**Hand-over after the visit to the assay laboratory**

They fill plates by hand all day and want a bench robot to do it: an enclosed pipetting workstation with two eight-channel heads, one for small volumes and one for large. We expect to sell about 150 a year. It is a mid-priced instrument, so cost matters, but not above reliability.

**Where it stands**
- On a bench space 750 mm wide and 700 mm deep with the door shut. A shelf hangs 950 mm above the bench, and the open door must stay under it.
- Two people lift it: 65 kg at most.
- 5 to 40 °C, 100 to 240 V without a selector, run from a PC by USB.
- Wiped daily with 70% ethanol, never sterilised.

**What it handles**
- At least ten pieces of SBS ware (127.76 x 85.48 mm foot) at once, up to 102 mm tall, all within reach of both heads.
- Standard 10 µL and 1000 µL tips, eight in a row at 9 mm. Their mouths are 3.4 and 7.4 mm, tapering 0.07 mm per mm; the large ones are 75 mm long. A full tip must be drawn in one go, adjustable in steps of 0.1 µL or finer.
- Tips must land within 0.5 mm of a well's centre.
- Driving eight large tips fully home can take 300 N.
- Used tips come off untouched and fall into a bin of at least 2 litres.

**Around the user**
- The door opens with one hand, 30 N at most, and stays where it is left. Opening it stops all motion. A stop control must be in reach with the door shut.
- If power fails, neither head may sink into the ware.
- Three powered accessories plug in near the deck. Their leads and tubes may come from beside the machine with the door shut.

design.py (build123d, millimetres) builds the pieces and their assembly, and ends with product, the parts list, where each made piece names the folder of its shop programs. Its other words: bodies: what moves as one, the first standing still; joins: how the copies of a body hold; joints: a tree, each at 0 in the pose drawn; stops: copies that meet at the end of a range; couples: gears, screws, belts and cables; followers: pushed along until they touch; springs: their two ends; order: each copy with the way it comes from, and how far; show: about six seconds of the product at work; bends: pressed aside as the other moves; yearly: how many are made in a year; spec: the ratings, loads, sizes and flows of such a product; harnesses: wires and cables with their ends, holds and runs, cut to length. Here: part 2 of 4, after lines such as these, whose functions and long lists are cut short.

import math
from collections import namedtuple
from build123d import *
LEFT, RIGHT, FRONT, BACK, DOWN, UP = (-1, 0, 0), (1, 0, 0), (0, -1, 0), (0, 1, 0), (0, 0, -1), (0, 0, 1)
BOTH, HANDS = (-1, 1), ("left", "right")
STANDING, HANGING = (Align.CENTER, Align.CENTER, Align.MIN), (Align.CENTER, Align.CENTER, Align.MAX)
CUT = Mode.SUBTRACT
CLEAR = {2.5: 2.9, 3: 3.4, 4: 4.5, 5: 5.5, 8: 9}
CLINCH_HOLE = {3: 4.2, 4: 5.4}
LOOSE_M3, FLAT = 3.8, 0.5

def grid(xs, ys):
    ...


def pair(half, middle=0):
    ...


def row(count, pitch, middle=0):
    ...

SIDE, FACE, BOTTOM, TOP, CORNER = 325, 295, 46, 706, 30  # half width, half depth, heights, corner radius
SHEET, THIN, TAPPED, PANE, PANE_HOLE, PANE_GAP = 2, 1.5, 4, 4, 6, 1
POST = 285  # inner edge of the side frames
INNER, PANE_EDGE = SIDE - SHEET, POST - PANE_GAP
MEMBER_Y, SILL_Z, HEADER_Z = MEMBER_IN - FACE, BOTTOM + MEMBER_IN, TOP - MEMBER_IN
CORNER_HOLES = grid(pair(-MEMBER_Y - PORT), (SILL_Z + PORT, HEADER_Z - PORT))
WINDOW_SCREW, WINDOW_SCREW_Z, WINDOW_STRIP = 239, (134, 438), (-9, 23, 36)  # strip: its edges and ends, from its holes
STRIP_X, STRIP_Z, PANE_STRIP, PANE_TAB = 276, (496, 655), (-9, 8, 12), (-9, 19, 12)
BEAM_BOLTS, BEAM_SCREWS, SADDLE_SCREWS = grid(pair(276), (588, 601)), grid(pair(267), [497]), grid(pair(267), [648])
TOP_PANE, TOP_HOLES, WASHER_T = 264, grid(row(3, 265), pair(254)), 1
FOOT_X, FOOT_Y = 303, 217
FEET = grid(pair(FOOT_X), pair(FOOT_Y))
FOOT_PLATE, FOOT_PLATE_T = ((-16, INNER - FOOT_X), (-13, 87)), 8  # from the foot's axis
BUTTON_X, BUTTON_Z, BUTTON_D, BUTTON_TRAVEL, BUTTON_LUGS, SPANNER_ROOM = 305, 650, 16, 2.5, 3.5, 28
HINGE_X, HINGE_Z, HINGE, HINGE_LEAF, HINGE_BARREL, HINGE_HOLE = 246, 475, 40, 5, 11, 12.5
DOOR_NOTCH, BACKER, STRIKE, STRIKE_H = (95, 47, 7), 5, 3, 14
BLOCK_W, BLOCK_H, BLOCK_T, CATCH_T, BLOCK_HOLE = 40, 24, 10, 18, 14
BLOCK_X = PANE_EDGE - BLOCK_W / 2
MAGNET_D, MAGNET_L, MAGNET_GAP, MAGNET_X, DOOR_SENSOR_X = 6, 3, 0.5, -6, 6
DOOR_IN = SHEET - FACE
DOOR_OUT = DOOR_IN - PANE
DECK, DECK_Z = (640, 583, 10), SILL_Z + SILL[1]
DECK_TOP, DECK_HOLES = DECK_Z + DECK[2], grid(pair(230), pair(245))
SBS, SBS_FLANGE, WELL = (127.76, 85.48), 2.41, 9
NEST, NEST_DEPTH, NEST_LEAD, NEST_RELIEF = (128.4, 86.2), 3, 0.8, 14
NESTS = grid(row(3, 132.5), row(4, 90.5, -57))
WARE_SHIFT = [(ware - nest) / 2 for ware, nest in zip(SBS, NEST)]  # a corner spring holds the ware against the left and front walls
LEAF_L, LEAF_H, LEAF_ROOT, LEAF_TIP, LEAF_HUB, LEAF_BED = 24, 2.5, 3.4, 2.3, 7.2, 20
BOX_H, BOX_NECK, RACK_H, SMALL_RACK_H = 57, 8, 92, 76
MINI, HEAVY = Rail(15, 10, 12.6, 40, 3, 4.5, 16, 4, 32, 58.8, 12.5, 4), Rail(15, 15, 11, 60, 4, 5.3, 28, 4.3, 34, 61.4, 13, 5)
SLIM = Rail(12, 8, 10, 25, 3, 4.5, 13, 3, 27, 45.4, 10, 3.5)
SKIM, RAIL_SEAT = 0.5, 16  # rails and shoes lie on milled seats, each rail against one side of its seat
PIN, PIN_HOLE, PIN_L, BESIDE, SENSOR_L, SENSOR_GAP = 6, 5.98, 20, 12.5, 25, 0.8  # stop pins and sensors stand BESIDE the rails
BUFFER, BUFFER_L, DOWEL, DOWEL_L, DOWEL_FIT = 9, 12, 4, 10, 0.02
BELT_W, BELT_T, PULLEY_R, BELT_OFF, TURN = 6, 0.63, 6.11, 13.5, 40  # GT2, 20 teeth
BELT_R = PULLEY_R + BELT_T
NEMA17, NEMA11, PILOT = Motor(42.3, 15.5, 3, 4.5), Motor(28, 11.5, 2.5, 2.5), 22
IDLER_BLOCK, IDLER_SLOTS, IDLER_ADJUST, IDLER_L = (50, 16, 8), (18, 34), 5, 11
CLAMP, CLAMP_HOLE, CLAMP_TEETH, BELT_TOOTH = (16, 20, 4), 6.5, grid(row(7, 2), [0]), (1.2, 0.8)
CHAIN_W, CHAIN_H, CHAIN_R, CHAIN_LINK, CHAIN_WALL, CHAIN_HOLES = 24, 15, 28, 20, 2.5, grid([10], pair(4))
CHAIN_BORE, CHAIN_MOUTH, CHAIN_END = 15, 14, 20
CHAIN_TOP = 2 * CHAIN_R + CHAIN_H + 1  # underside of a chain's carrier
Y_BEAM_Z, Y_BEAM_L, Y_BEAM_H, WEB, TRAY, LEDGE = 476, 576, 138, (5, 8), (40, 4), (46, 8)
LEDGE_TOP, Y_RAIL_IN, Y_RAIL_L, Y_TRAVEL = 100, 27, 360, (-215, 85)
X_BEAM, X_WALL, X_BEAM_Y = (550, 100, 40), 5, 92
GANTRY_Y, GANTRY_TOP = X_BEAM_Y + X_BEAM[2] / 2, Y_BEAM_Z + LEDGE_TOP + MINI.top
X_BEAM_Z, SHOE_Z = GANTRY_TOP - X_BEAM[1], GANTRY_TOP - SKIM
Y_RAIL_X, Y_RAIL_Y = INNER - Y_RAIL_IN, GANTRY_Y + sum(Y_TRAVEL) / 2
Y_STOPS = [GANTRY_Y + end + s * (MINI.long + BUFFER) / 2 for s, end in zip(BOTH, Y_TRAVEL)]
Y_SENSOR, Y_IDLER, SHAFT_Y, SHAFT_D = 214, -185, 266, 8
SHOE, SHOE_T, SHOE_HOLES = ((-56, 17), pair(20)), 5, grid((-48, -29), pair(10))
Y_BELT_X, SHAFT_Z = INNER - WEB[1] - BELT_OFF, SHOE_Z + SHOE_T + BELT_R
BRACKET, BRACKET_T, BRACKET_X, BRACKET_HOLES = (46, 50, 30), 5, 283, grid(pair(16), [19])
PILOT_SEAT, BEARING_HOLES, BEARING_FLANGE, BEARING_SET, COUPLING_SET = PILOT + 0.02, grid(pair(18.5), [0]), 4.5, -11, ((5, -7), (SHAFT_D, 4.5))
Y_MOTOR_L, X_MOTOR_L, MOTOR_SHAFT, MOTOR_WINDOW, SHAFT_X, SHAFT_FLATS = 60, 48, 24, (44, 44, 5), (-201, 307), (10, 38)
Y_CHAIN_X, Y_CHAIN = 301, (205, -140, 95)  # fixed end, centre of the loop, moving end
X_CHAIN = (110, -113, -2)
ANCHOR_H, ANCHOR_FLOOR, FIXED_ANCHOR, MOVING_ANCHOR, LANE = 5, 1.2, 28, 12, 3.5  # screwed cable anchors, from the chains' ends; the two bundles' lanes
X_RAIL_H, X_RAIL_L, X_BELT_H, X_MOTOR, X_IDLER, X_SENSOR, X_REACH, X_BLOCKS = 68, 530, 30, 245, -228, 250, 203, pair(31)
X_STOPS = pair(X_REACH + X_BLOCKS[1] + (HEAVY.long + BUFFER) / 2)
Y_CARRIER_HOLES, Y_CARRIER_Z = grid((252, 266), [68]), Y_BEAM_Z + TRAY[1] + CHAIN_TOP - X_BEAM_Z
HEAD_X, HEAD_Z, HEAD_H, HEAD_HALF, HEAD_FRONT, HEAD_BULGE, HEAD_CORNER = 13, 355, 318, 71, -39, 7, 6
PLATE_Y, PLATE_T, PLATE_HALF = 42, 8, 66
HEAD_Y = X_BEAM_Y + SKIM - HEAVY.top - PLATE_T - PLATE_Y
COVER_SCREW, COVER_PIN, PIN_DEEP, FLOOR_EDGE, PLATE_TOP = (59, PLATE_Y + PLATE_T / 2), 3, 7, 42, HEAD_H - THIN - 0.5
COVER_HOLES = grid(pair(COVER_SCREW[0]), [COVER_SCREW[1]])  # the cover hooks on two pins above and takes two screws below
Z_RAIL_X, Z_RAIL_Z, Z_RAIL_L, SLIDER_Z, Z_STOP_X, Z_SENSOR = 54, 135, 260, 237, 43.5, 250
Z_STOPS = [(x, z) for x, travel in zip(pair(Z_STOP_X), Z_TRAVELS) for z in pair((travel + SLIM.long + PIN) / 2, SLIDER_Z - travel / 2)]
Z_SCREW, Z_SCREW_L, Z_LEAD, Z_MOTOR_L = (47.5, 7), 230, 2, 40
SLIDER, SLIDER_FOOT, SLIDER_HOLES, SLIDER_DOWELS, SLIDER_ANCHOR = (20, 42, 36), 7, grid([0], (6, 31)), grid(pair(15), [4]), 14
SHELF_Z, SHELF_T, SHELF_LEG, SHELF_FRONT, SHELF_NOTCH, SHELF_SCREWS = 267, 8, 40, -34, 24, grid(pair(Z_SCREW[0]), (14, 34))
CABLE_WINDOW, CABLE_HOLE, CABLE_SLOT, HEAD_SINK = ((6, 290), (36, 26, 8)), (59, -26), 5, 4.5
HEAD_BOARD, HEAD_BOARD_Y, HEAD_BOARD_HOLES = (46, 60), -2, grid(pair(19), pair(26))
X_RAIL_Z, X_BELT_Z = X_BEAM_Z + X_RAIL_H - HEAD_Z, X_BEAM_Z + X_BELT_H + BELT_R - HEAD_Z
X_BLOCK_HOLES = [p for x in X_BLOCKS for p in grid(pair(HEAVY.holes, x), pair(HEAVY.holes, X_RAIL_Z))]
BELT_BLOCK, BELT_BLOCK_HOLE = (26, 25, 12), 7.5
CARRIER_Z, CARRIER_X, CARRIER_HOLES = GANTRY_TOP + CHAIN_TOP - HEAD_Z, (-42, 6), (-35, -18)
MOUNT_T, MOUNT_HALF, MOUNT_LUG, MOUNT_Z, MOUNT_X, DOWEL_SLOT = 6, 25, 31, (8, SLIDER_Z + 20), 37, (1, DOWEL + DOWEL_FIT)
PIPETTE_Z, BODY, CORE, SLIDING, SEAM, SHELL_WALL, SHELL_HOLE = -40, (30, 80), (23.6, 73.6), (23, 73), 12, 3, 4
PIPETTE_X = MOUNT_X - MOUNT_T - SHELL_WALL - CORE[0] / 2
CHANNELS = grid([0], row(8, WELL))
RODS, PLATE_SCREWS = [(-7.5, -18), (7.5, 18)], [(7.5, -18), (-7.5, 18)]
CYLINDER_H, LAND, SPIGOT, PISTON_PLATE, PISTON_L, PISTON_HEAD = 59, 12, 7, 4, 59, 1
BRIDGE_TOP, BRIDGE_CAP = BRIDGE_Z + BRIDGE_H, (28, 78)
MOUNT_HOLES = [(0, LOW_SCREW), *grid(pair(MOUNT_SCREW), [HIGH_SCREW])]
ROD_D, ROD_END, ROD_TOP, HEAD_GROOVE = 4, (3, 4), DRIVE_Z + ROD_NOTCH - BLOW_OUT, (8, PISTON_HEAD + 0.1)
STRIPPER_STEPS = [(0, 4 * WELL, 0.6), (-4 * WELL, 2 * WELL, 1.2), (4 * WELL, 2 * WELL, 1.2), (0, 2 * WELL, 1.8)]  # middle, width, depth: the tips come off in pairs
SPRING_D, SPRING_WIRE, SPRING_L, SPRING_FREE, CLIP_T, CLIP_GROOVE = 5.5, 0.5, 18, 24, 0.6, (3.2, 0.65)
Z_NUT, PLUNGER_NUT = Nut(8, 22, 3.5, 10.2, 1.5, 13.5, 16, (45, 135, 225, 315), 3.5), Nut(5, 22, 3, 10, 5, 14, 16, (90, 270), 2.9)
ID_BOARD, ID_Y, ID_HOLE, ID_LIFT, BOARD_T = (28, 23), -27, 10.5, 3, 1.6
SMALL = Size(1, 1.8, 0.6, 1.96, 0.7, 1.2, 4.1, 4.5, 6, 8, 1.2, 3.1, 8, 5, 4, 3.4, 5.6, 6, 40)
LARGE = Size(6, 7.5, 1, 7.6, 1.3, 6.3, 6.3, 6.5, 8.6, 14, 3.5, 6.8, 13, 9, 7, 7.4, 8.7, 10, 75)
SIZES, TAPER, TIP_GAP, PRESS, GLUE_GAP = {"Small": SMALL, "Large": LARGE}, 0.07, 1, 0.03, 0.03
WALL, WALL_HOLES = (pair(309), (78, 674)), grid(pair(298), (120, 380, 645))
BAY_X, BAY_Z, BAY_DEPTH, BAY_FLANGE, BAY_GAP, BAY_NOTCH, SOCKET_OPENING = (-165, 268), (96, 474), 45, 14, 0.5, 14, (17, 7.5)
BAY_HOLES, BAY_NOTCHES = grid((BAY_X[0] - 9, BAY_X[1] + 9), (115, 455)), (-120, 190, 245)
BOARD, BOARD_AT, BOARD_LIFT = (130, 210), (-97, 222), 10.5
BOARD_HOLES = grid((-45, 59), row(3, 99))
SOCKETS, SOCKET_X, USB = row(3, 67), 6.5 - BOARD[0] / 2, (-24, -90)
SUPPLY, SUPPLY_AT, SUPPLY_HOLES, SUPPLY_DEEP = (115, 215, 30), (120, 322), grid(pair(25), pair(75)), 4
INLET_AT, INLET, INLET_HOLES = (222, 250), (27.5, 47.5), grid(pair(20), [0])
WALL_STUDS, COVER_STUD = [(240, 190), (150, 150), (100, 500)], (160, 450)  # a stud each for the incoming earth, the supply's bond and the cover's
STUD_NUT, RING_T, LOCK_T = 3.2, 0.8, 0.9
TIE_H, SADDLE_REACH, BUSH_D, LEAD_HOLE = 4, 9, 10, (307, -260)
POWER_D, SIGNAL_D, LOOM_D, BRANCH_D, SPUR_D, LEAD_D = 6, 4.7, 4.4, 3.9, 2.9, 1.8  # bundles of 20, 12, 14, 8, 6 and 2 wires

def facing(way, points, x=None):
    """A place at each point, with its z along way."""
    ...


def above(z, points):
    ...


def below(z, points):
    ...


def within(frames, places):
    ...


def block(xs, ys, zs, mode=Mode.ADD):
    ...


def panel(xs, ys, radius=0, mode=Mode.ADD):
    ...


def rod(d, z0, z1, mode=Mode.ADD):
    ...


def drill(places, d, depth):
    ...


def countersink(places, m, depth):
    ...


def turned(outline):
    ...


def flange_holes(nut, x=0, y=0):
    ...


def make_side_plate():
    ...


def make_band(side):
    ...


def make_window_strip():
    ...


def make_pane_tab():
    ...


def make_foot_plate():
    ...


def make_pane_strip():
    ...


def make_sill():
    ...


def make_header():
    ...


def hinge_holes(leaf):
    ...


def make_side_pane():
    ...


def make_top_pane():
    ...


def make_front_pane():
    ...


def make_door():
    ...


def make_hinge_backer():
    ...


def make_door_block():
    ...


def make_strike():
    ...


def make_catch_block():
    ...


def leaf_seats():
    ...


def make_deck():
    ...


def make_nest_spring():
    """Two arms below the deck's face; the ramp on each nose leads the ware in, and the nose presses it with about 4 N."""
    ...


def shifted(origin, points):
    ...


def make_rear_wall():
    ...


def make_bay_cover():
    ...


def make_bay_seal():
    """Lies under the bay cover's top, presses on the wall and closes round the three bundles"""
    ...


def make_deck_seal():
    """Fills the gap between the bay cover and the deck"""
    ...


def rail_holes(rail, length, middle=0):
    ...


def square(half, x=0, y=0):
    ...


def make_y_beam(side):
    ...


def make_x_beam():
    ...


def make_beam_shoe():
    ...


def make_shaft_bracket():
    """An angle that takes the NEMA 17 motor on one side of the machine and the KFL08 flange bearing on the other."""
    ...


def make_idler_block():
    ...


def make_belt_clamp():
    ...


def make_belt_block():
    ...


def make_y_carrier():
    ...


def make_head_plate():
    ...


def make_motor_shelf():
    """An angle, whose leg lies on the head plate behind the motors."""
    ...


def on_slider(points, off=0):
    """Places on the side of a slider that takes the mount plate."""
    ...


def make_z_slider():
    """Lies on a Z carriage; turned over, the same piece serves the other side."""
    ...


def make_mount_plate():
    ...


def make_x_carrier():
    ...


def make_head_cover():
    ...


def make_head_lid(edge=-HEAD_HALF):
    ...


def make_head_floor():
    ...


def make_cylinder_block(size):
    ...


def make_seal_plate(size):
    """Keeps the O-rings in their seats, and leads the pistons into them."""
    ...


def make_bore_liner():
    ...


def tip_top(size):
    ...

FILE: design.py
def nozzle_outline(size):
    """From the cone's end up to the spigot's end, as radius and height."""
    end, shank, spigot = tip_top(size) - size.seat, (size.cone + TAPER * size.cone_l) / 2, (size.spigot - GLUE_GAP) / 2
    return [(size.cone / 2 - 0.2, end), ((size.cone + TAPER * 0.2) / 2, end + 0.2), (shank, end + size.cone_l), (shank, -size.collar_l),
            (size.collar / 2, -size.collar_l), (size.collar / 2, 0), (spigot, 0), (spigot, SPIGOT - 0.8), (spigot - 0.3, SPIGOT)]


def make_nozzle(size):
    outline = nozzle_outline(size)
    return turned([(size.air / 2, outline[0][1]), *outline, (size.air / 2, SPIGOT)])


def make_stripper(size):
    with BuildPart() as bar:
        with BuildSketch() as outline:
            Rectangle(12, CORE[1] + 2)
            with Locations(RODS):
                Rectangle(8, 8)
            fillet(outline.vertices(), 2)
        extrude(amount=-size.stripper)
        for middle, wide, deep in STRIPPER_STEPS:
            block(pair(BODY[0]), pair(wide / 2, middle), (-size.stripper, deep - size.stripper), CUT)
        drill(above(0, CHANNELS), round(size.cone + TAPER * size.cone_l + 0.2, 1), size.stripper)
        drill(above(0, RODS), ROD_END[0], size.stripper)
    return bar.part


def ejector_rod_outline(size):
    low, r = -size.collar_l, (ROD_END[0] + PRESS) / 2
    return [(r - 0.3, low - ROD_END[1] + 0.2), (r, low - ROD_END[1] + 0.8), (r, low), (ROD_D / 2, low), (ROD_D / 2, ROD_TOP - 0.4), (ROD_D / 2 - 0.4, ROD_TOP)]


def make_ejector_rod(size):
    outline, groove = ejector_rod_outline(size), CYLINDER_H + SPRING_L + CLIP_T
    with BuildPart() as pusher:
        add(turned([(0, outline[0][1]), *outline, (0, ROD_TOP)]))
        rod(ROD_D, groove - CLIP_GROOVE[1], groove, CUT)  # groove for a DIN 6799 clip
        rod(CLIP_GROOVE[0], groove - CLIP_GROOVE[1], groove)
    return pusher.part


def make_ring(outer, bore, long):
    with BuildPart() as ring:
        rod(outer, 0, long)
        if bore:
            rod(bore, 0, long, CUT)
    return ring.part


def make_ejector_spring():  # the room that the coil takes
    return make_ring(SPRING_D, SPRING_D - 2 * SPRING_WIRE, SPRING_L)


def make_board(size, holes, d):
    with BuildPart() as board:
        Box(*size, BOARD_T, align=STANDING)
        drill(above(BOARD_T, holes), d, BOARD_T)
    return board.part


def make_pipette_board():
    return make_board(ID_BOARD, grid(pair(ID_HOLE), [0]), 2.7)


def make_head_board():
    return make_board(HEAD_BOARD, HEAD_BOARD_HOLES, 2.7)


def make_controller_board():
    return make_board(BOARD, BOARD_HOLES + [(SOCKET_X, y) for middle in SOCKETS for y in pair(12.5, middle)], 3.2)


# ---------------------------------------------------------------- bought parts
def hexagon(across, z0, z1):
    with BuildPart() as prism:
        with BuildSketch(Plane.XY.offset(z0)):
            RegularPolygon(across / 2, 6, major_radius=False)
        extrude(amount=z1 - z0)
    return prism.part


def make_cap_screw(m, long):
    head, key = {2.5: (4.5, 2), 3: (5.5, 2.5), 4: (7, 3)}[m]
    with BuildPart() as screw:
        rod(m, -long, 0)
        rod(head, 0, m)
        add(hexagon(key, 0.45 * m, m), mode=CUT)
    return screw.part


def make_button_screw(m, long):
    head, key = {3: (5.7, 2), 4: (7.6, 2.5), 5: (9.5, 3), 8: (14, 5)}[m]
    with BuildPart() as screw:
        with BuildSketch(Plane.XZ):
            with BuildLine():
                crown = RadiusArc((0.2 * head, 0.55 * m), (head / 2, 0.08 * m), 0.55 * head)
                Polyline(crown @ 1, (head / 2, 0), (m / 2, 0), (m / 2, -long), (0, -long), (0, 0.55 * m), crown @ 0)
            make_face()
        revolve(axis=Axis.Z)
        add(hexagon(key, 0.22 * m, m), mode=CUT)
    return screw.part


def make_sunk_screw(m, long):
    with BuildPart() as screw:
        add(turned([(0, -long), (m / 2, -long), (m / 2, -0.62 * m), (1.12 * m, 0), (0, 0)]))
        add(hexagon((m + 1) / 2, -0.44 * m, 0), mode=CUT)
    return screw.part


def make_set_screw(long):
    with BuildPart() as screw:
        rod(3, -long, 0)
        add(hexagon(1.5, -1.2, 0), mode=CUT)
    return screw.part


def make_nut(m, across, high):
    with BuildPart() as nut:
        add(hexagon(across, 0, high))
        rod(m, 0, high, CUT)
    return nut.part


def make_clinch_nut(m, body, high):
    return turned([(m / 2, -0.9), (CLINCH_HOLE[m] / 2, -0.9), (CLINCH_HOLE[m] / 2, 0), (body / 2, 0), (body / 2, high), (m / 2, high)])


def make_o_ring(size):
    return Torus((size.piston + size.cord) / 2, size.cord / 2)


def make_foot_pad():
    return turned([(0, 0), (20, 0), (20, 5), (18, 8), (9, 16), (4, 16), (4, 6), (0, 6)])


def make_foot_stud():
    with BuildPart() as stud:
        rod(8, 6, 61)
        add(hexagon(12, 16, 21))
    return stud.part


def make_hinge_leaf(side):
    """The fixed leaf (1) carries the pin; the moving leaf (-1) grips it by a friction cartridge"""
    r, knuckle = HINGE_BARREL / 2, (-HINGE / 2, 4.8) if side > 0 else (5, HINGE / 2)
    with BuildPart() as leaf:
        with BuildSketch() as outline:
            panel(pair(HINGE / 2), (side * (r + 0.3), side * HINGE / 2))
            fillet(outline.vertices().sort_by(lambda v: abs(v.Y))[2:], 4)
            panel(knuckle, (0, side * HINGE_HOLE))
        extrude(amount=HINGE_LEAF)
        with Locations(*facing(RIGHT, [(0, 0, r)])):
            rod(HINGE_BARREL, *knuckle)
            rod(5, 0, HINGE / 2 - 1) if side > 0 else rod(5.04, 0, HINGE / 2, CUT)
        countersink(above(HINGE_LEAF, grid(pair(HINGE_HOLE), [side * HINGE_HOLE])), 4, HINGE_LEAF)
    return leaf.part


def make_button_body():
    with BuildPart() as body:
        rod(18, 0, 2)
        chamfer(body.edges().sort_by(Axis.Z)[-1], 0.8)
        rod(BUTTON_D, -15, 0)
        rod(BUTTON_D - 1.5, -26, -15)
        rod(12.2, -0.5 - BUTTON_TRAVEL, 2, CUT)
        for x in row(4, BUTTON_LUGS):
            block(pair(0.25, x), pair(1.4), (-33, -26))
    return body.part


def rail_section(rail, play=0):
    with BuildSketch() as section:
        panel(pair(rail.wide / 2 + play), (0, rail.high + play))
        for s in BOTH:
            panel((s * (rail.waist / 2 + play), s * rail.wide), (0.52 * rail.high + play, 0.75 * rail.high - play), mode=CUT)
    return section.sketch


def make_rail(rail, long):
    with BuildPart() as bar:
        extrude(Plane.YZ * rail_section(rail), long / 2, both=True)
        holes = above(rail.high, grid(rail_holes(rail, long), [0]))
        drill(holes, rail.screw + 0.5, rail.high)
        drill(holes, 1.5 * rail.screw + 1.5, rail.sink)
    return bar.part


def make_carriage(rail):
    with BuildPart() as carriage:
        block(pair(rail.long / 2), pair(rail.across / 2), (rail.gap, rail.top))
        extrude(Plane.YZ * rail_section(rail, 0.05), rail.long, both=True, mode=CUT)
        drill(above(rail.top, square(rail.holes)), rail.screw, rail.deep)
    return carriage.part


def make_motor(motor, long, shaft, socket=True):
    with BuildPart() as case:
        Box(motor.side, motor.side, long, align=HANGING)
        chamfer(case.edges().filter_by(Axis.Z), motor.side / 11)
        rod(PILOT, 0, 2)
        rod(shaft + 0.1, -long, 2, CUT)
        drill(above(0, square(motor.holes)), motor.screw, motor.deep)
        if socket:
            block(pair(7.2), pair(5, -motor.side / 2), pair(2.5, 5 - long), CUT)
    return case.part


def make_shaft(d, z0, z1, flats=()):
    with BuildPart() as shaft:
        rod(d, z0, z1)
        for span in flats:
            block((d / 2 - FLAT, d), pair(d), span, CUT)
    return shaft.part


def make_cross_shaft():
    return make_shaft(SHAFT_D, *SHAFT_X, [pair(long, end) for long, end in zip(SHAFT_FLATS, SHAFT_X)])


def make_pulley(bore):
    with BuildPart() as pulley:
        add(turned([(bore / 2, -11.5), (8, -11.5), (8, -3.5), (PULLEY_R, -3.5), (PULLEY_R, 3.5), (8, 3.5), (8, 4.5), (bore / 2, 4.5)]))
        drill(facing(RIGHT, [(8, 0, -8)]) + facing(BACK, [(0, 8, -8)]), 3, 8)
    return pulley.part


def make_idler():
    return turned([(3.55, -4.5), (9, -4.5), (9, -3.5), (PULLEY_R, -3.5), (PULLEY_R, 3.5), (9, 3.5), (9, 4.5), (3.55, 4.5), (3.55, 2.05), (4.55, 2.05), (4.55, -2.05), (3.55, -2.05)])


def make_idler_hub():
    with BuildPart() as hub:
        rod(7, *pair(IDLER_L / 2))
        rod(9, -2, 2)
        rod(4.1, *pair(IDLER_L / 2), CUT)
    return hub.part


def make_belt(centres):
    with BuildPart() as belt:
        with BuildSketch():
            with Locations((centres / 2, 0)):
                SlotCenterToCenter(centres, 2 * BELT_R)
                SlotCenterToCenter(centres, 2 * PULLEY_R, mode=CUT)
        extrude(amount=BELT_W / 2, both=True)
    return belt.part


def set_holes(radius, z):
    drill(facing(RIGHT, [(radius, 0, z)]) + facing(FRONT, [(0, -radius, z)]), 3, radius)


def make_coupling():
    with BuildPart() as coupling:
        add(turned([(2.5, -13), (8, -13), (8, 9), (SHAFT_D / 2, 9), (SHAFT_D / 2, -1), (2.5, -1)]))
        for _, z in COUPLING_SET:
            set_holes(8, z)
    return coupling.part


def make_bearing_housing():
    with BuildPart() as housing:
        with BuildSketch():
            SlotOverall(48, 11)
        extrude(amount=-BEARING_FLANGE)
        rod(27, -8.5, 0)
        rod(12.1, -8.5, 0, CUT)
        drill(above(0, BEARING_HOLES), 5, BEARING_FLANGE)
    return housing.part


def make_bearing_ring():
    with BuildPart() as ring:
        rod(12, -13, -1)
        rod(SHAFT_D, -13, -1, CUT)
        set_holes(6, BEARING_SET)
    return ring.part


def make_lead_nut(nut):  # all threads are drawn smooth
    with BuildPart() as flanged:
        rod(nut.flange, 0, nut.thick)
        rod(nut.barrel, -nut.below, nut.above)
        rod(nut.screw, -nut.below, nut.above, CUT)
        drill(above(nut.thick, flange_holes(nut)), nut.hole, nut.thick)
    return flanged.part


def make_chain(fixed, loop, moving):
    """From the fixed end's bracket back to the loop, and forward again to the moving end. It rolls as the axis moves, but is drawn rigid"""
    middle, centre, end = CHAIN_H / 2, loop - fixed, moving - fixed
    with BuildLine(Plane.XZ) as path:
        Line((0, middle), (centre, middle))
        ThreePointArc((centre, middle), (centre - CHAIN_R, middle + CHAIN_R), (centre, middle + 2 * CHAIN_R))
        Line((centre, middle + 2 * CHAIN_R), (end, middle + 2 * CHAIN_R))
    with BuildPart() as chain:
        with BuildSketch(Plane.YZ):
            panel(pair(CHAIN_W / 2), (0, CHAIN_H))
            panel(pair(CHAIN_BORE / 2), pair(middle - CHAIN_WALL, middle), mode=CUT)
            panel(pair(CHAIN_MOUTH / 2), (0, middle), mode=CUT)  # the outer cross bars are left off
        sweep(path=path.wire())
        links = int(path.wire().length / CHAIN_LINK)
        with Locations(*[Plane(path.wire() @ (k / links), x_dir=BACK, z_dir=path.wire() % (k / links)) for k in range(1, links)]):
            Box(CHAIN_BORE, CHAIN_H + 2, CHAIN_LINK / 2, mode=CUT)
        block((0, CHAIN_END), pair(CHAIN_W / 2), (0, CHAIN_WALL))
        drill(above(CHAIN_WALL, CHAIN_HOLES), CLEAR[3], CHAIN_WALL)
    return chain.part


def make_chain_end():
    with BuildPart() as bracket:
        block((0, CHAIN_END), pair(CHAIN_MOUTH / 2 - 0.05), (-1 - CHAIN_WALL, 0))
        drill(above(0, CHAIN_HOLES), 3, 1 + CHAIN_WALL)
    return bracket.part


def make_module_socket():
    """A nine-pole D-sub that lies on the board, its mouth toward -x."""
    with BuildPart() as socket:
        block((-4, 10), pair(15.4), (0, 12.5))
        with BuildSketch(Plane.YZ.offset(-4)) as shell:
            with Locations((0, 6.25)):
                Trapezoid(17, 8, 80)
                fillet(shell.vertices(), 2)
                with GridLocations(25, 0, 2, 1):
                    RegularPolygon(2.7, 6)
        extrude(amount=-5)
    return socket.part


def make_power_supply():
    wide, long, high = SUPPLY
    with BuildPart() as supply:
        block(pair(wide / 2), (17 - long / 2, long / 2), (0, high))
        block(pair(44), (-long / 2, 0), (0, 17))  # terminal strip
        drill(below(0, SUPPLY_HOLES), 4, SUPPLY_DEEP)
    return supply.part


def make_mains_inlet():
    with BuildPart() as inlet:
        with BuildSketch():
            RectangleRounded(31, 51.5, 2)
            SlotOverall(50, 12)
        extrude(amount=3)
        block(pair(INLET[0] / 2 - 0.5), pair(INLET[1] / 2 - 0.5), (-24, 0))
        block(pair(12.3), pair(8.3, -13), (-13.5, 3), CUT)  # C14
        block(pair(9), pair(6.3, 14), (3, 6))  # rocker
        for x, y in (-7, -15), (7, -15), (0, -11):
            block(pair(1, x), pair(2, y), (-14, 1))
        for y in row(3, 14):
            block(pair(2.4), pair(0.4, y), (-32, -24))
        countersink(above(3, INLET_HOLES), 3, 3)
    return inlet.part


def make_tie_mount():
    with BuildPart() as mount:
        block(pair(6), pair(6), (0, 1))
        block(pair(4.5), pair(2.5), (0, TIE_H))
        block(pair(2), pair(2.5), (1, 2.6), CUT)
    return mount.part


def make_tie_saddle():
    with BuildPart() as saddle:
        add(Pos(SADDLE_REACH, 0) * make_tie_mount())
        add(make_ring(8, 3, TIE_H))
    return saddle.part


def make_cable_anchor():
    with BuildPart() as anchor:
        block(pair(4), pair(7), (0, ANCHOR_H))
        block(pair(1.5), pair(7), (2.9, 4.1), CUT)
        rod(6, ANCHOR_FLOOR, ANCHOR_H, CUT)
        rod(3.2, 0, ANCHOR_FLOOR, CUT)
    return anchor.part


def make_cable_bush(bore, grip):
    r = BUSH_D / 2
    return turned([(bore / 2, -grip - 2), (r - 0.5, -grip - 2), (r + 0.5, -grip), (r, -grip), (r, 0), (6.5, 0), (6.5, 1.5), (bore / 2, 1.5)])


# ---------------------------------------------------------------- labware, on the SBS footprint
def make_tip(size):
    mouth, seat, body = size.tip_bore / 2, (size.tip_bore - TAPER * size.cone_l) / 2, size.tip_bore / 2 + 0.3
    waist = -0.55 * size.tip_l
    return turned([(mouth, 0), (seat, -size.cone_l), (seat - 0.3, waist), (0.25, -size.tip_l), (0.55, -size.tip_l), (seat + 0.2, waist),
                   (body, -size.tip_collar), (size.tip_d / 2, -size.tip_collar), (size.tip_d / 2, 0)])


def make_ware(tiers, hollow=None, wells=None):
    """tiers: length, width, top; hollow: from and to what height; wells: diameter and depth of 96."""
    with BuildPart() as ware:
        low = 0
        for long, wide, high in [(*SBS, SBS_FLANGE), *tiers]:
            with BuildSketch(Plane.XY.offset(low)):
                RectangleRounded(long, wide, 3)
            extrude(amount=high - low)
            low = high
        if hollow:
            block(pair(55.5), pair(37.5), hollow, CUT)
        if wells:
            drill(above(low, grid(row(12, WELL), row(8, WELL))), *wells)
    return ware.part


def make_tip_box():
    return make_ware([(127, 84, BOX_H), (115, 78, BOX_H + BOX_NECK)], (2, BOX_H + BOX_NECK))


def make_box_lid():
    with BuildPart() as lid:
        with BuildSketch():
            RectangleRounded(118.6, 81.6, 3)
        extrude(amount=RACK_H - BOX_H)
        offset(amount=-1.5, openings=lid.faces().sort_by(Axis.Z)[0])
    return lid.part


def make_large_rack():
    return make_ware([(119, 82, 65), (121, 84, 70), (116, 79, RACK_H)], (2, RACK_H))


def make_small_rack():
    return make_ware([(119, 82, SMALL_RACK_H)], (2, SMALL_RACK_H))


def make_tip_wafer(thick, bore, collar=None):
    with BuildPart() as wafer:
        Box(114, 78, thick, align=STANDING)
        if collar:
            with GridLocations(WELL, WELL, 12, 8):
                Cylinder(collar[0] / 2, collar[1], align=STANDING)
        drill(below(0, grid(row(12, WELL), row(8, WELL))), bore, 10)
    return wafer.part


def make_reservoir():
    return make_ware([(124, 82, 31)], (2, 31))


def make_microplate():
    return make_ware([(124, 82, 14.35)], wells=(6.8, 11))


# ---------------------------------------------------------------- places
UPRIGHT = Plane.XZ.location  # for flat pieces that face the front
SIDES = [Rot(0, 0, 180), Rot()]
SIDE_FACES = within(SIDES, facing(RIGHT, [(INNER, 0, 0)], BACK))
PANE_BACK, PANE_FRONT = Pos(0, DOOR_IN, 0) * UPRIGHT, Pos(0, DOOR_OUT, 0) * UPRIGHT
STRIPS = [Pos(s * STRIP_X, sum(STRIP_Z) / 2) * turn for s, turn in zip(BOTH, SIDES)]
HINGES = within([PANE_FRONT], above(0, grid(pair(HINGE_X), [HINGE_Z])))
GRIPS = within([PANE_BACK], below(0, grid(pair(BLOCK_X), [DECK_TOP + PANE_GAP + BLOCK_H / 2])))
CATCHES = above(DECK_TOP, grid(pair(BLOCK_X), [DOOR_IN + STRIKE]))
BUTTON = Pos(BUTTON_X, -FACE, BUTTON_Z) * UPRIGHT
WARE = above(DECK_TOP - NEST_DEPTH, shifted(WARE_SHIFT, NESTS))
REAR = Pos(0, FACE, 0) * UPRIGHT
CONTROLLER, MAINS = REAR * Pos(*BOARD_AT, BOARD_LIFT), REAR * Pos(*INLET_AT, -THIN) * Rot(0, 180, 0)
STUDS = within([REAR], above(0, WALL_STUDS) + above(BAY_DEPTH, [COVER_STUD]))
LEDGE_Z = Y_BEAM_Z + LEDGE_TOP
Y_RAILS = facing(UP, [(x, Y_RAIL_Y, LEDGE_Z - SKIM) for x in pair(Y_RAIL_X)], BACK)
SHOES = [Pos(s * Y_RAIL_X, GANTRY_Y, SHOE_Z) * turn for s, turn in zip(BOTH, SIDES)]
BRACKETS = [Plane((s * BRACKET_X, SHAFT_Y, SHAFT_Z), (0, s, 0), (s, 0, 0)).location for s in BOTH]
SHAFT = Plane((0, SHAFT_Y, SHAFT_Z), FRONT, RIGHT).location
COUPLING, BEARING = SHAFT * Pos(0, 0, SHAFT_X[0]), SHAFT * Pos(0, 0, BRACKET_X)
BEAM = Pos(0, X_BEAM_Y, X_BEAM_Z) * UPRIGHT
X_RAIL, X_DRIVE = BEAM * Pos(0, X_RAIL_H, -SKIM), BEAM * Pos(X_MOTOR, X_BELT_H, -X_WALL) * Rot(0, 0, -90)
PULLEYS = [*within([BRACKETS[0], X_DRIVE], [Pos(0, 0, BRACKET_T + BELT_OFF)]), SHAFT * Pos(0, 0, Y_BELT_X)]
SET_SCREWS = [hub * Rot(0, 0, turn) * Pos(d / 2 + 4 - (0 if turn else FLAT), 0, z) * Rot(0, 90, 0) for hub, d, z, second in (
    (PULLEYS[0], 5, -8, 90), *[(COUPLING, d, z, -90) for d, z in COUPLING_SET], (BEARING, SHAFT_D, BEARING_SET, -90), (PULLEYS[2], SHAFT_D, -8, -90), (PULLEYS[1], 5, -8, 90))
    for turn in (0, second)]
IDLER_BLOCKS = [*[Plane((s * (INNER - WEB[1]), Y_IDLER, SHAFT_Z), FRONT, (-s, 0, 0)).location for s in BOTH], BEAM * Pos(X_IDLER, X_BELT_H) * SIDES[0]]
IDLERS = within(IDLER_BLOCKS, [Pos(0, 0, BELT_OFF)])
CHAINS = [Pos(Y_CHAIN_X, Y_CHAIN[0], Y_BEAM_Z + TRAY[1]) * Rot(0, 0, 90), Pos(X_CHAIN[0], GANTRY_Y, GANTRY_TOP)]
CHAIN_ENDS = [chain * Pos(moving - fixed, 0, CHAIN_TOP) * SIDES[0] for chain, (fixed, _, moving) in zip(CHAINS, (Y_CHAIN, X_CHAIN))]
HEAD = Pos(HEAD_X, HEAD_Y, HEAD_Z)
PLATE = HEAD * Pos(0, PLATE_Y, 0) * UPRIGHT
CLAMPS = [*facing(DOWN, [(x, GANTRY_Y, SHOE_Z + SHOE_T) for x in pair(Y_BELT_X)], BACK), Pos(HEAD_X, X_BEAM_Y - BELT_OFF, HEAD_Z + X_BELT_Z)]
Z_RAILS = [PLATE * Pos(x, Z_RAIL_Z) * Rot(0, 0, 90) for x in pair(Z_RAIL_X)]
SLIDERS = [PLATE * Pos(s * Z_RAIL_X, SLIDER_Z, SLIM.top) * turn for s, turn in zip(BOTH, SIDES)]
SHELF_TOP = HEAD * Pos(0, 0, SHELF_Z + SHELF_T)
Z_MOTORS = within([SHELF_TOP], facing(DOWN, [(x, Z_SCREW[1], 0) for x in pair(Z_SCREW[0])], LEFT))
Z_NUTS = within([HEAD], above(SLIDER_Z + SLIDER[1] / 2, grid(pair(Z_SCREW[0]), [Z_SCREW[1]])))
PIPETTES = within([HEAD], above(PIPETTE_Z, grid(pair(PIPETTE_X), [0])))
PLUNGER_MOTORS = within(PIPETTES, [Pos(0, 0, BRIDGE_TOP) * Rot(0, 180, 0)])
BOARD_POSTS = within(PIPETTES, above(BRIDGE_TOP, grid(pair(ID_HOLE), [ID_Y]))) + within([SHELF_TOP * Pos(0, HEAD_BOARD_Y)], above(0, HEAD_BOARD_HOLES))
# Each sensor's face, looking along z, and how far behind it the lock nut bears: Y, X, both Z, both corners of the door
SENSORS = [(wall * Pos(0, 0, gap - SENSOR_GAP), gap - SENSOR_GAP + thick) for wall, gap, thick in (
    (Pos(BESIDE - Y_RAIL_X, Y_SENSOR, LEDGE_Z), MINI.gap - SKIM, LEDGE[1]), (BEAM * Pos(X_SENSOR, X_RAIL_H + BESIDE), HEAVY.gap - SKIM, X_WALL),
    *[(PLATE * Pos(x, Z_SENSOR), SLIM.gap, PLATE_T) for x in pair(Z_STOP_X)])]
SENSORS += [(catch * Pos(DOOR_SENSOR_X, SENSOR_GAP, BLOCK_H / 2) * UPRIGHT, CATCH_T - SENSOR_GAP) for catch in CATCHES]
SADDLES = within(SIDE_FACES, facing(DOWN, [(y, z, 0) for y, z in SADDLE_SCREWS], BACK))
BUSHES = within([SHELF_TOP], above(0, grid(pair(CABLE_HOLE[0]), [CABLE_HOLE[1]]))) + [Pos(-LEAD_HOLE[0], LEAD_HOLE[1], z) for z in (LEDGE_Z, Y_BEAM_Z + TRAY[1])]
# Tie mounts: place, the way the wires run, the way the mount faces, the bundle that it takes, and what it sticks on
WALL_TIES = {"bay": (BAY_NOTCHES[0], 440, UP, LOOM_D), "wall": (BAY_NOTCHES[0], 505, UP, LOOM_D), "y drive": (-180, 540, LEFT, SPUR_D),
             "wall left": (-190, 640, LEFT, LEAD_D), "wall top": (-50, 640, RIGHT, SPUR_D), "wall right": (105, 640, RIGHT, SPUR_D), "wall end": (260, 640, RIGHT, SPUR_D),
             "power rise": (-79, 385, UP, POWER_D), "power left": (20, 450, RIGHT, POWER_D), "power right": (155, 450, RIGHT, POWER_D), "power out": (BAY_NOTCHES[1], 483, UP, POWER_D),
             "signal rise": (-51, 385, UP, SIGNAL_D), "signal left": (60, 437, RIGHT, SIGNAL_D), "signal right": (210, 437, RIGHT, SIGNAL_D), "signal out": (BAY_NOTCHES[2], 483, UP, SIGNAL_D)}
TIES = {**{name: ((x, FACE, z), along, FRONT, d, "Rear wall-1") for name, (x, z, along, d) in WALL_TIES.items()},
        **{f"{hand} {name}": ((s * INNER, y, z), along, (-s, 0, 0), d, f"Side plate-{i}") for i, s, hand, top in zip((1, 2), BOTH, HANDS, (LEAD_D, SPUR_D))
           for name, y, z, along, d in (("top", 0, 670, FRONT, top), ("post", -275, 430, DOWN, LEAD_D), ("foot", -275, 140, DOWN, LEAD_D))},
        **{f"{name} fork": ((205, X_BEAM_Y + X_BEAM[2], z), LEFT, BACK, d, "X beam-1") for name, z, d in (("power", 554, POWER_D), ("signal", 572, SIGNAL_D))}}
TIE_MOUNTS = {name: Plane(*tie[:3]).location for name, tie in TIES.items()}
# Cable anchors, at both ends of each chain and on the sliders: place, the way the wires run, the way the anchor faces
ANCHORS = {name: Plane(*place).location for name, place in {
    "tray": ((Y_CHAIN_X, Y_CHAIN[0] + FIXED_ANCHOR, Y_BEAM_Z + TRAY[1]), FRONT, UP), "y carrier": ((Y_CHAIN_X, Y_CHAIN[2] + MOVING_ANCHOR, X_BEAM_Z + Y_CARRIER_Z), FRONT, DOWN),
    "beam": ((X_CHAIN[0] + FIXED_ANCHOR, GANTRY_Y, GANTRY_TOP), LEFT, UP), "x carrier": ((X_CHAIN[2] + MOVING_ANCHOR, GANTRY_Y, HEAD_Z + CARRIER_Z), LEFT, DOWN),
    **{f"{hand} slider": ((HEAD_X + s * (MOUNT_X + SLIDER[0]), HEAD_Y + PLATE_Y - SLIM.top - SLIDER_ANCHOR, HEAD_Z + SLIDER_Z), UP, (s, 0, 0)) for s, hand in zip(BOTH, HANDS)}}.items()}


def copies(piece, places, inside=(Pos(),)):
    return [place * piece for place in within(places, inside)]


if __name__ == "__main__":
    stop_pin, buffer, pane_washer = make_ring(PIN, 0, PIN_L), make_ring(BUFFER, PIN - 0.2, BUFFER_L), make_ring(12, 4.3, WASHER_T)
    pane_seats = within(SIDE_FACES, above(PANE, grid(pair(WINDOW_SCREW), WINDOW_SCREW_Z))) + above(HEADER_Z + PANE, TOP_HOLES)
    assembly = Compound(children=[
        *copies(make_deck(), [Pos(0, 0, DECK_Z)]),  # Deck
        *copies(make_sunk_screw(4, 16), above(DECK_TOP, DECK_HOLES)),  # Deck screw
        *copies(make_nest_spring(), above(DECK_TOP - NEST_DEPTH, leaf_seats())),  # Nest spring
        *copies(make_button_screw(3, 6), above(DECK_TOP - NEST_DEPTH + LEAF_H, leaf_seats())),  # Nest screw
        *copies(make_sill(), SIDES, [Pos(0, MEMBER_Y, SILL_Z)]),  # Sill
        *copies(make_header(), SIDES, [Pos(0, MEMBER_Y, HEADER_Z) * Rot(0, 180, 0)]),  # Header
        *copies(make_side_plate(), SIDE_FACES),  # Side plate
        *copies(make_band(-1), [SIDES[0] * Pos(POST, 0, 0)]),  # Left band
        *copies(make_band(1), [Pos(POST, 0, 0)]),  # Right band
        *copies(make_window_strip(), SIDE_FACES, [Pos(s * WINDOW_SCREW, sum(WINDOW_SCREW_Z) / 2, -TAPPED) * turn for s, turn in zip(BOTH, SIDES)]),  # Window strip
        *copies(make_pane_tab(), [PANE_BACK * Pos(0, 0, -TAPPED)], STRIPS),  # Pane tab
        *copies(make_button_screw(8, 20), SIDE_FACES, above(SHEET, CORNER_HOLES)),  # Corner screw
        *copies(make_foot_plate(), SIDES, [Pos(FOOT_X, y, BOTTOM + SHEET + FOOT_PLATE_T / 2) * Rot(turn, 0, 0) for y, turn in zip(pair(FOOT_Y), (0, 180))]),  # Foot plate
        *copies(make_foot_stud(), above(0, FEET)),  # Foot stud
        *copies(make_foot_pad(), above(0, FEET)),  # Foot pad
        *copies(make_nut(8, 13, 4), below(BOTTOM, FEET)),  # Foot nut
        *copies(make_side_pane(), SIDE_FACES),  # Side pane
        *copies(make_top_pane(), [Pos(0, 0, HEADER_Z)]),  # Top pane
        *copies(pane_washer, pane_seats),  # Pane washer
        *copies(make_button_screw(4, 10), pane_seats[:8], [Pos(0, 0, WASHER_T)]),  # Window screw
        *copies(make_button_screw(4, 10), pane_seats[8:], [Pos(0, 0, WASHER_T)]),  # Top screw
        *copies(make_front_pane(), [PANE_BACK]),  # Front pane
        *copies(make_pane_strip(), [PANE_FRONT], STRIPS),  # Pane strip
        *copies(make_button_screw(4, 10), [PANE_FRONT], above(SHEET, grid(pair(STRIP_X), STRIP_Z))),  # Strip screw
        *copies(make_door(), [PANE_BACK]),  # Door
        *copies(make_hinge_leaf(1), HINGES),  # Hinge fixed leaf
        *copies(make_hinge_leaf(-1), HINGES),  # Hinge moving leaf
        *[p for y in pair(-HINGE_HOLE) for p in copies(make_hinge_backer(), HINGES, below(-PANE, [(0, y)]))],  # Hinge backer
        *copies(make_sunk_screw(4, 14), [PANE_FRONT], above(HINGE_LEAF, hinge_holes(1) + hinge_holes(-1))),  # Hinge screw
        *copies(make_door_block(), GRIPS, [Pos(0, 0, -PANE)]),  # Door block
        *copies(make_strike(), GRIPS),  # Strike
        *copies(make_sunk_screw(3, 12), GRIPS, above(STRIKE, grid(pair(BLOCK_HOLE), [0]))),  # Strike screw
        *copies(make_catch_block(), CATCHES),  # Catch block
        *copies(make_cap_screw(4, 25), CATCHES, above(BLOCK_H - 5, grid(pair(BLOCK_HOLE), [CATCH_T / 2]))),  # Catch screw
        *copies(make_ring(MAGNET_D, 0, MAGNET_L), CATCHES, facing(BACK, [(MAGNET_X, MAGNET_GAP, BLOCK_H / 2)])),  # Door magnet
        *copies(make_button_body(), [BUTTON]),  # Stop button body
        *copies(make_ring(12, 0, 2.8), [BUTTON * Pos(0, 0, -0.5)]),  # Stop button
        *copies(make_nut(BUTTON_D, 18, 3), [BUTTON * Pos(0, 0, -SHEET - 3) * Rot(0, 0, 90)]),  # Stop button nut

        *copies(make_rear_wall(), [REAR * Pos(0, 0, -THIN)]),  # Rear wall
        *copies(make_button_screw(4, 6), [REAR], below(-THIN, WALL_HOLES)),  # Wall screw
        *copies(make_clinch_nut(4, 7.9, 2), [REAR], above(SHEET, WALL_HOLES)),  # Wall nut
        *copies(make_bay_cover(), [REAR]),  # Bay cover
        *copies(make_bay_seal(), below(BAY_Z[1] - THIN, [(0, FACE)])),  # Bay seal
        *copies(make_deck_seal(), above(BAY_Z[0], [(0, FACE - BAY_DEPTH + THIN)])),  # Deck seal
        *copies(make_button_screw(3, 6), [REAR], above(THIN, BAY_HOLES)),  # Bay screw
        *copies(make_clinch_nut(3, 6.3, 1.5), [REAR], below(-THIN, BAY_HOLES)),  # Bay nut
        *copies(make_controller_board(), [CONTROLLER]),  # Controller board
        *copies(make_ring(CLINCH_HOLE[3], 3, BOARD_LIFT + THIN), [REAR], above(-THIN, shifted(BOARD_AT, BOARD_HOLES))),  # Standoff
        *copies(make_button_screw(3, 6), [CONTROLLER], above(BOARD_T, BOARD_HOLES)),  # Controller screw
        *copies(make_module_socket(), [CONTROLLER], above(BOARD_T, grid([-BOARD[0] / 2], SOCKETS))),  # Module socket
        *copies(make_power_supply(), [REAR * Pos(*SUPPLY_AT)]),  # Power supply
        *copies(make_button_screw(4, 5), [REAR], below(-THIN, shifted(SUPPLY_AT, SUPPLY_HOLES))),  # Supply screw
        *copies(make_mains_inlet(), [MAINS]),  # Mains inlet
        *copies(make_sunk_screw(3, 8), [MAINS], above(3, INLET_HOLES)),  # Inlet screw
        *copies(make_nut(3, 5.5, 2.4), [MAINS], below(-THIN, INLET_HOLES)),  # Inlet nut
        *copies(make_ring(4, 0, 12), STUDS, [Pos(0, 0, -THIN)]),  # Earth stud
        *copies(make_nut(4, 7, STUD_NUT), STUDS, [Pos(), Pos(0, 0, STUD_NUT + RING_T + LOCK_T)]),  # Earth nut
        *copies(make_ring(7.6, 4.1, LOCK_T), STUDS, [Pos(0, 0, STUD_NUT + RING_T)]),  # Earth washer
        *copies(make_tie_mount(), TIE_MOUNTS.values()),  # Tie mount
        *copies(make_tie_saddle(), SADDLES),  # Tie saddle
        *copies(make_button_screw(3, 6), SIDE_FACES, above(SHEET, SADDLE_SCREWS)),  # Saddle screw
        *copies(make_cable_anchor(), ANCHORS.values()),  # Cable anchor
        *copies(make_button_screw(3, 5), ANCHORS.values(), [Pos(0, 0, ANCHOR_FLOOR)]),  # Anchor screw
        *copies(make_cable_bush(BRANCH_D, SHELF_T), BUSHES[:2]),  # Cable bush
        *copies(make_cable_bush(LEAD_D, LEDGE[1]), BUSHES[2:3]),  # Ledge bush
        *copies(make_cable_bush(LEAD_D, TRAY[1]), BUSHES[3:]),  # Flange bush

        *copies(make_y_beam(-1), [Pos(-INNER, 0, Y_BEAM_Z)]),  # Left Y beam
        *copies(make_y_beam(1), [Pos(INNER, 0, Y_BEAM_Z)]),  # Right Y beam
        *copies(make_button_screw(5, 10), SIDE_FACES, above(SHEET, BEAM_BOLTS)),  # Beam bolt
        *copies(make_button_screw(3, 6), SIDE_FACES, above(SHEET, BEAM_SCREWS)),  # Beam screw
        *copies(make_rail(MINI, Y_RAIL_L), Y_RAILS),  # Y rail
        *copies(make_carriage(MINI), Y_RAILS, [Pos(GANTRY_Y - Y_RAIL_Y, 0)]),  # Y carriage
        *copies(make_cap_screw(3, 12), Y_RAILS, above(MINI.high - MINI.sink, grid(rail_holes(MINI, Y_RAIL_L), [0]))),  # Y rail screw
        *copies(stop_pin, above(LEDGE_Z - LEDGE[1], grid(pair(Y_RAIL_X - BESIDE), Y_STOPS))),  # Y stop pin
        *copies(buffer, above(LEDGE_Z, grid(pair(Y_RAIL_X - BESIDE), Y_STOPS))),  # Y buffer
        *copies(make_shaft_bracket(), BRACKETS),  # Shaft bracket
        *copies(make_cap_screw(4, 12), BRACKETS, facing(BACK, [(x, LEDGE_Z + BRACKET_T - SHAFT_Z, z) for x, z in BRACKET_HOLES])),  # Bracket screw
        *copies(make_motor(NEMA17, Y_MOTOR_L, 5), BRACKETS[:1]),  # Y motor
        *copies(make_shaft(5, -Y_MOTOR_L - 20, MOTOR_SHAFT, [(-Y_MOTOR_L - 20, -Y_MOTOR_L - 5), (6, MOTOR_SHAFT)]), BRACKETS[:1]),  # Y motor shaft
        *copies(make_motor(NEMA17, X_MOTOR_L, 5), [X_DRIVE]),  # X motor
        *copies(make_shaft(5, 2 - X_MOTOR_L, MOTOR_SHAFT, [(6, MOTOR_SHAFT)]), [X_DRIVE]),  # X motor shaft
        *copies(make_cap_screw(3, 8), [BRACKETS[0], X_DRIVE], above(BRACKET_T, square(NEMA17.holes))),  # Motor screw
        *copies(make_cross_shaft(), [SHAFT]),  # Cross shaft
        *copies(make_coupling(), [COUPLING]),  # Coupling
        *copies(make_bearing_housing(), [BEARING]),  # Bearing housing
        *copies(make_bearing_ring(), [BEARING]),  # Bearing inner ring

        *copies(make_cap_screw(4, 10), [BEARING], below(-BEARING_FLANGE, BEARING_HOLES)),  # Bearing screw
        *copies(make_pulley(5), PULLEYS[:2]),  # Motor pulley
        *copies(make_pulley(SHAFT_D), PULLEYS[2:], [Rot(0, 0, -90)]),  # Shaft pulley
        *copies(make_set_screw(4), SET_SCREWS),  # Set screw
        *copies(make_idler_block(), IDLER_BLOCKS),  # Idler block
        *copies(make_cap_screw(4, 14), IDLER_BLOCKS, above(IDLER_BLOCK[2], grid(IDLER_SLOTS, [0]))),  # Tension screw
        *copies(make_idler(), IDLERS),  # Idler
        *copies(make_idler_hub(), IDLERS),  # Idler hub
        *copies(make_cap_screw(4, 16), IDLERS, [Pos(0, 0, IDLER_L / 2)]),  # Idler screw
        *copies(make_belt(SHAFT_Y - Y_IDLER), [SHAFT], [Pos(0, 0, x) for x in pair(Y_BELT_X)]),  # Y belt
        *copies(make_belt(X_MOTOR - X_IDLER), [BEAM * Pos(X_IDLER, X_BELT_H, BELT_OFF)]),  # X belt
        *copies(make_belt_clamp(), CLAMPS),  # Belt clamp
        *copies(make_cap_screw(3, 8), CLAMPS, below(-CLAMP[2], grid([0], pair(CLAMP_HOLE)))),  # Clamp screw
        *copies(make_chain(*Y_CHAIN), CHAINS[:1]),  # Y drag chain
        *copies(make_chain(*X_CHAIN), CHAINS[1:]),  # X drag chain
        *copies(make_button_screw(3, 6), CHAINS, above(CHAIN_WALL, CHAIN_HOLES)),  # Chain screw
        *copies(make_chain_end(), CHAIN_ENDS),  # Chain end
        *copies(make_button_screw(3, 5), CHAIN_ENDS, above(SHEET, CHAIN_HOLES)),  # Chain end screw
        *copies(make_shaft(5, -SENSOR_L, 0), [face for face, _ in SENSORS]),  # Sensor
        *copies(make_nut(5, 8, 2.7), [face * Pos(0, 0, -seat - 2.7) for face, seat in SENSORS]),  # Sensor nut
        *copies(make_x_beam(), [BEAM]),  # X beam
        *copies(make_beam_shoe(), SHOES),  # Beam shoe
        *copies(make_cap_screw(4, 12), SHOES, above(SHOE_T, SHOE_HOLES)),  # Shoe screw
        *copies(make_cap_screw(3, 8), SHOES, above(SHOE_T, square(MINI.holes))),  # Y carriage screw
        *copies(make_y_carrier(), [BEAM * Pos(0, Y_CARRIER_Z, -X_BEAM[2])]),  # Y carrier
        *copies(make_cap_screw(3, 8), [BEAM], below(-X_BEAM[2] - SHEET, Y_CARRIER_HOLES)),  # Y carrier screw
        *copies(make_rail(HEAVY, X_RAIL_L), [X_RAIL]),  # X rail
        *copies(make_carriage(HEAVY), [X_RAIL * Pos(HEAD_X + x, 0) for x in X_BLOCKS]),  # X carriage
        *copies(make_cap_screw(4, 16), [X_RAIL], above(HEAVY.high - HEAVY.sink, grid(rail_holes(HEAVY, X_RAIL_L), [0]))),  # X rail screw
        *copies(stop_pin, [BEAM], above(-X_WALL, grid(X_STOPS, [X_RAIL_H - BESIDE]))),  # X stop pin
        *copies(buffer, [BEAM], above(0, grid(X_STOPS, [X_RAIL_H - BESIDE]))),  # X buffer

        *copies(make_head_plate(), [PLATE]),  # Head plate
        *copies(make_cap_screw(4, 8), [PLATE], above(-HEAD_SINK, X_BLOCK_HOLES)),  # X carriage screw
        *copies(make_belt_block(), [HEAD * Pos(0, PLATE_Y + PLATE_T, X_BELT_Z)]),  # Belt block
        *copies(make_sunk_screw(4, 16), [PLATE], above(0, grid(pair(BELT_BLOCK_HOLE), [X_BELT_Z + BELT_BLOCK[2] / 2]))),  # Belt block screw
        *copies(make_x_carrier(), [HEAD * Pos(0, 0, CARRIER_Z)]),  # X carrier
        *copies(make_cap_screw(3, 8), [HEAD], above(CARRIER_Z + SHEET, grid(CARRIER_HOLES, [COVER_SCREW[1]]))),  # X carrier screw
        *copies(make_rail(SLIM, Z_RAIL_L), Z_RAILS),  # Z rail
        *copies(make_carriage(SLIM), Z_RAILS, [Pos(SLIDER_Z - Z_RAIL_Z, 0)]),  # Z carriage
        *copies(make_cap_screw(3, 10), Z_RAILS, above(SLIM.high - SLIM.sink, grid(rail_holes(SLIM, Z_RAIL_L), [0]))),  # Z rail screw
        *copies(stop_pin, [PLATE], above(-PLATE_T, Z_STOPS)),  # Z stop pin
        *copies(make_motor_shelf(), [HEAD * Pos(0, 0, SHELF_Z)]),  # Motor shelf
        *copies(make_cap_screw(4, 16), [PLATE], below(-PLATE_T, shifted((0, SHELF_Z), SHELF_SCREWS))),  # Shelf screw
        *copies(make_head_board(), [SHELF_TOP * Pos(0, HEAD_BOARD_Y, ID_LIFT)]),  # Head board
        *copies(make_motor(NEMA17, Z_MOTOR_L, Z_NUT.screw), Z_MOTORS),  # Z motor
        *copies(make_shaft(Z_NUT.screw, 2 - Z_MOTOR_L, Z_SCREW_L), Z_MOTORS),  # Z lead screw
        *copies(make_cap_screw(3, 12), Z_MOTORS, above(SHELF_T, square(NEMA17.holes))),  # Z motor screw
        *copies(make_lead_nut(Z_NUT), Z_NUTS),  # Z nut
        *copies(make_cap_screw(3, 8), Z_NUTS, above(Z_NUT.thick, flange_holes(Z_NUT))),  # Z flange screw
        *copies(make_z_slider(), SLIDERS),  # Z slider
        *copies(make_cap_screw(3, 10), SLIDERS, above(SLIDER_FOOT, square(SLIM.holes))),  # Slider screw
        *copies(make_mount_plate(), [HEAD], facing(RIGHT, [(x - MOUNT_T / 2, 0, 0) for x in pair(MOUNT_X - MOUNT_T / 2)], BACK)),  # Mount plate
        *copies(make_ring(DOWEL, 0, DOWEL_L), SLIDERS, on_slider(SLIDER_DOWELS, -DOWEL_L / 2)),  # Mount dowel
        *copies(make_cap_screw(4, 14), SLIDERS, on_slider(SLIDER_HOLES, MOUNT_T)),  # Mount screw
        *copies(make_cap_screw(3, 14), [HEAD], [p for s in BOTH for p in facing((s, 0, 0), [(s * MOUNT_X, y, PIPETTE_Z + z) for y, z in MOUNT_HOLES])]),  # Pipette screw
        *copies(make_head_cover(), [HEAD]),  # Head cover
        *copies(make_head_lid(), [HEAD * Pos(0, 0, HEAD_H - THIN)]),  # Head top
        *copies(make_head_floor(), [HEAD], [Pos(0, 0, THIN) * Rot(0, 180, 0), Pos()]),  # Head floor
        *copies(make_ring(COVER_PIN, 0, DOWEL_L), [HEAD], above(PLATE_TOP - PIN_DEEP, COVER_HOLES)),  # Cover pin
        *copies(make_button_screw(3, 8), [HEAD], below(0, COVER_HOLES)),  # Cover screw

        *copies(make_cylinder_block(SMALL), PIPETTES[:1]),  # Small cylinder block
        *copies(make_cylinder_block(LARGE), PIPETTES[1:]),  # Large cylinder block
        *copies(make_nozzle(SMALL), PIPETTES[:1], above(0, CHANNELS)),  # Small nozzle
        *copies(make_nozzle(LARGE), PIPETTES[1:], above(0, CHANNELS)),  # Large nozzle
        *copies(make_bore_liner(), PIPETTES[:1], below(CYLINDER_H - LAND, CHANNELS)),  # Bore liner
        *copies(make_o_ring(SMALL), PIPETTES[:1], above(CYLINDER_H - SMALL.gland_l + SMALL.cord / 2, CHANNELS)),  # Small O-ring
        *copies(make_o_ring(LARGE), PIPETTES[1:], above(CYLINDER_H - LARGE.gland_l + LARGE.cord / 2, CHANNELS)),  # Large O-ring
        *copies(make_seal_plate(SMALL), PIPETTES[:1], [Pos(0, 0, CYLINDER_H)]),  # Small seal plate
        *copies(make_seal_plate(LARGE), PIPETTES[1:], [Pos(0, 0, CYLINDER_H)]),  # Large seal plate
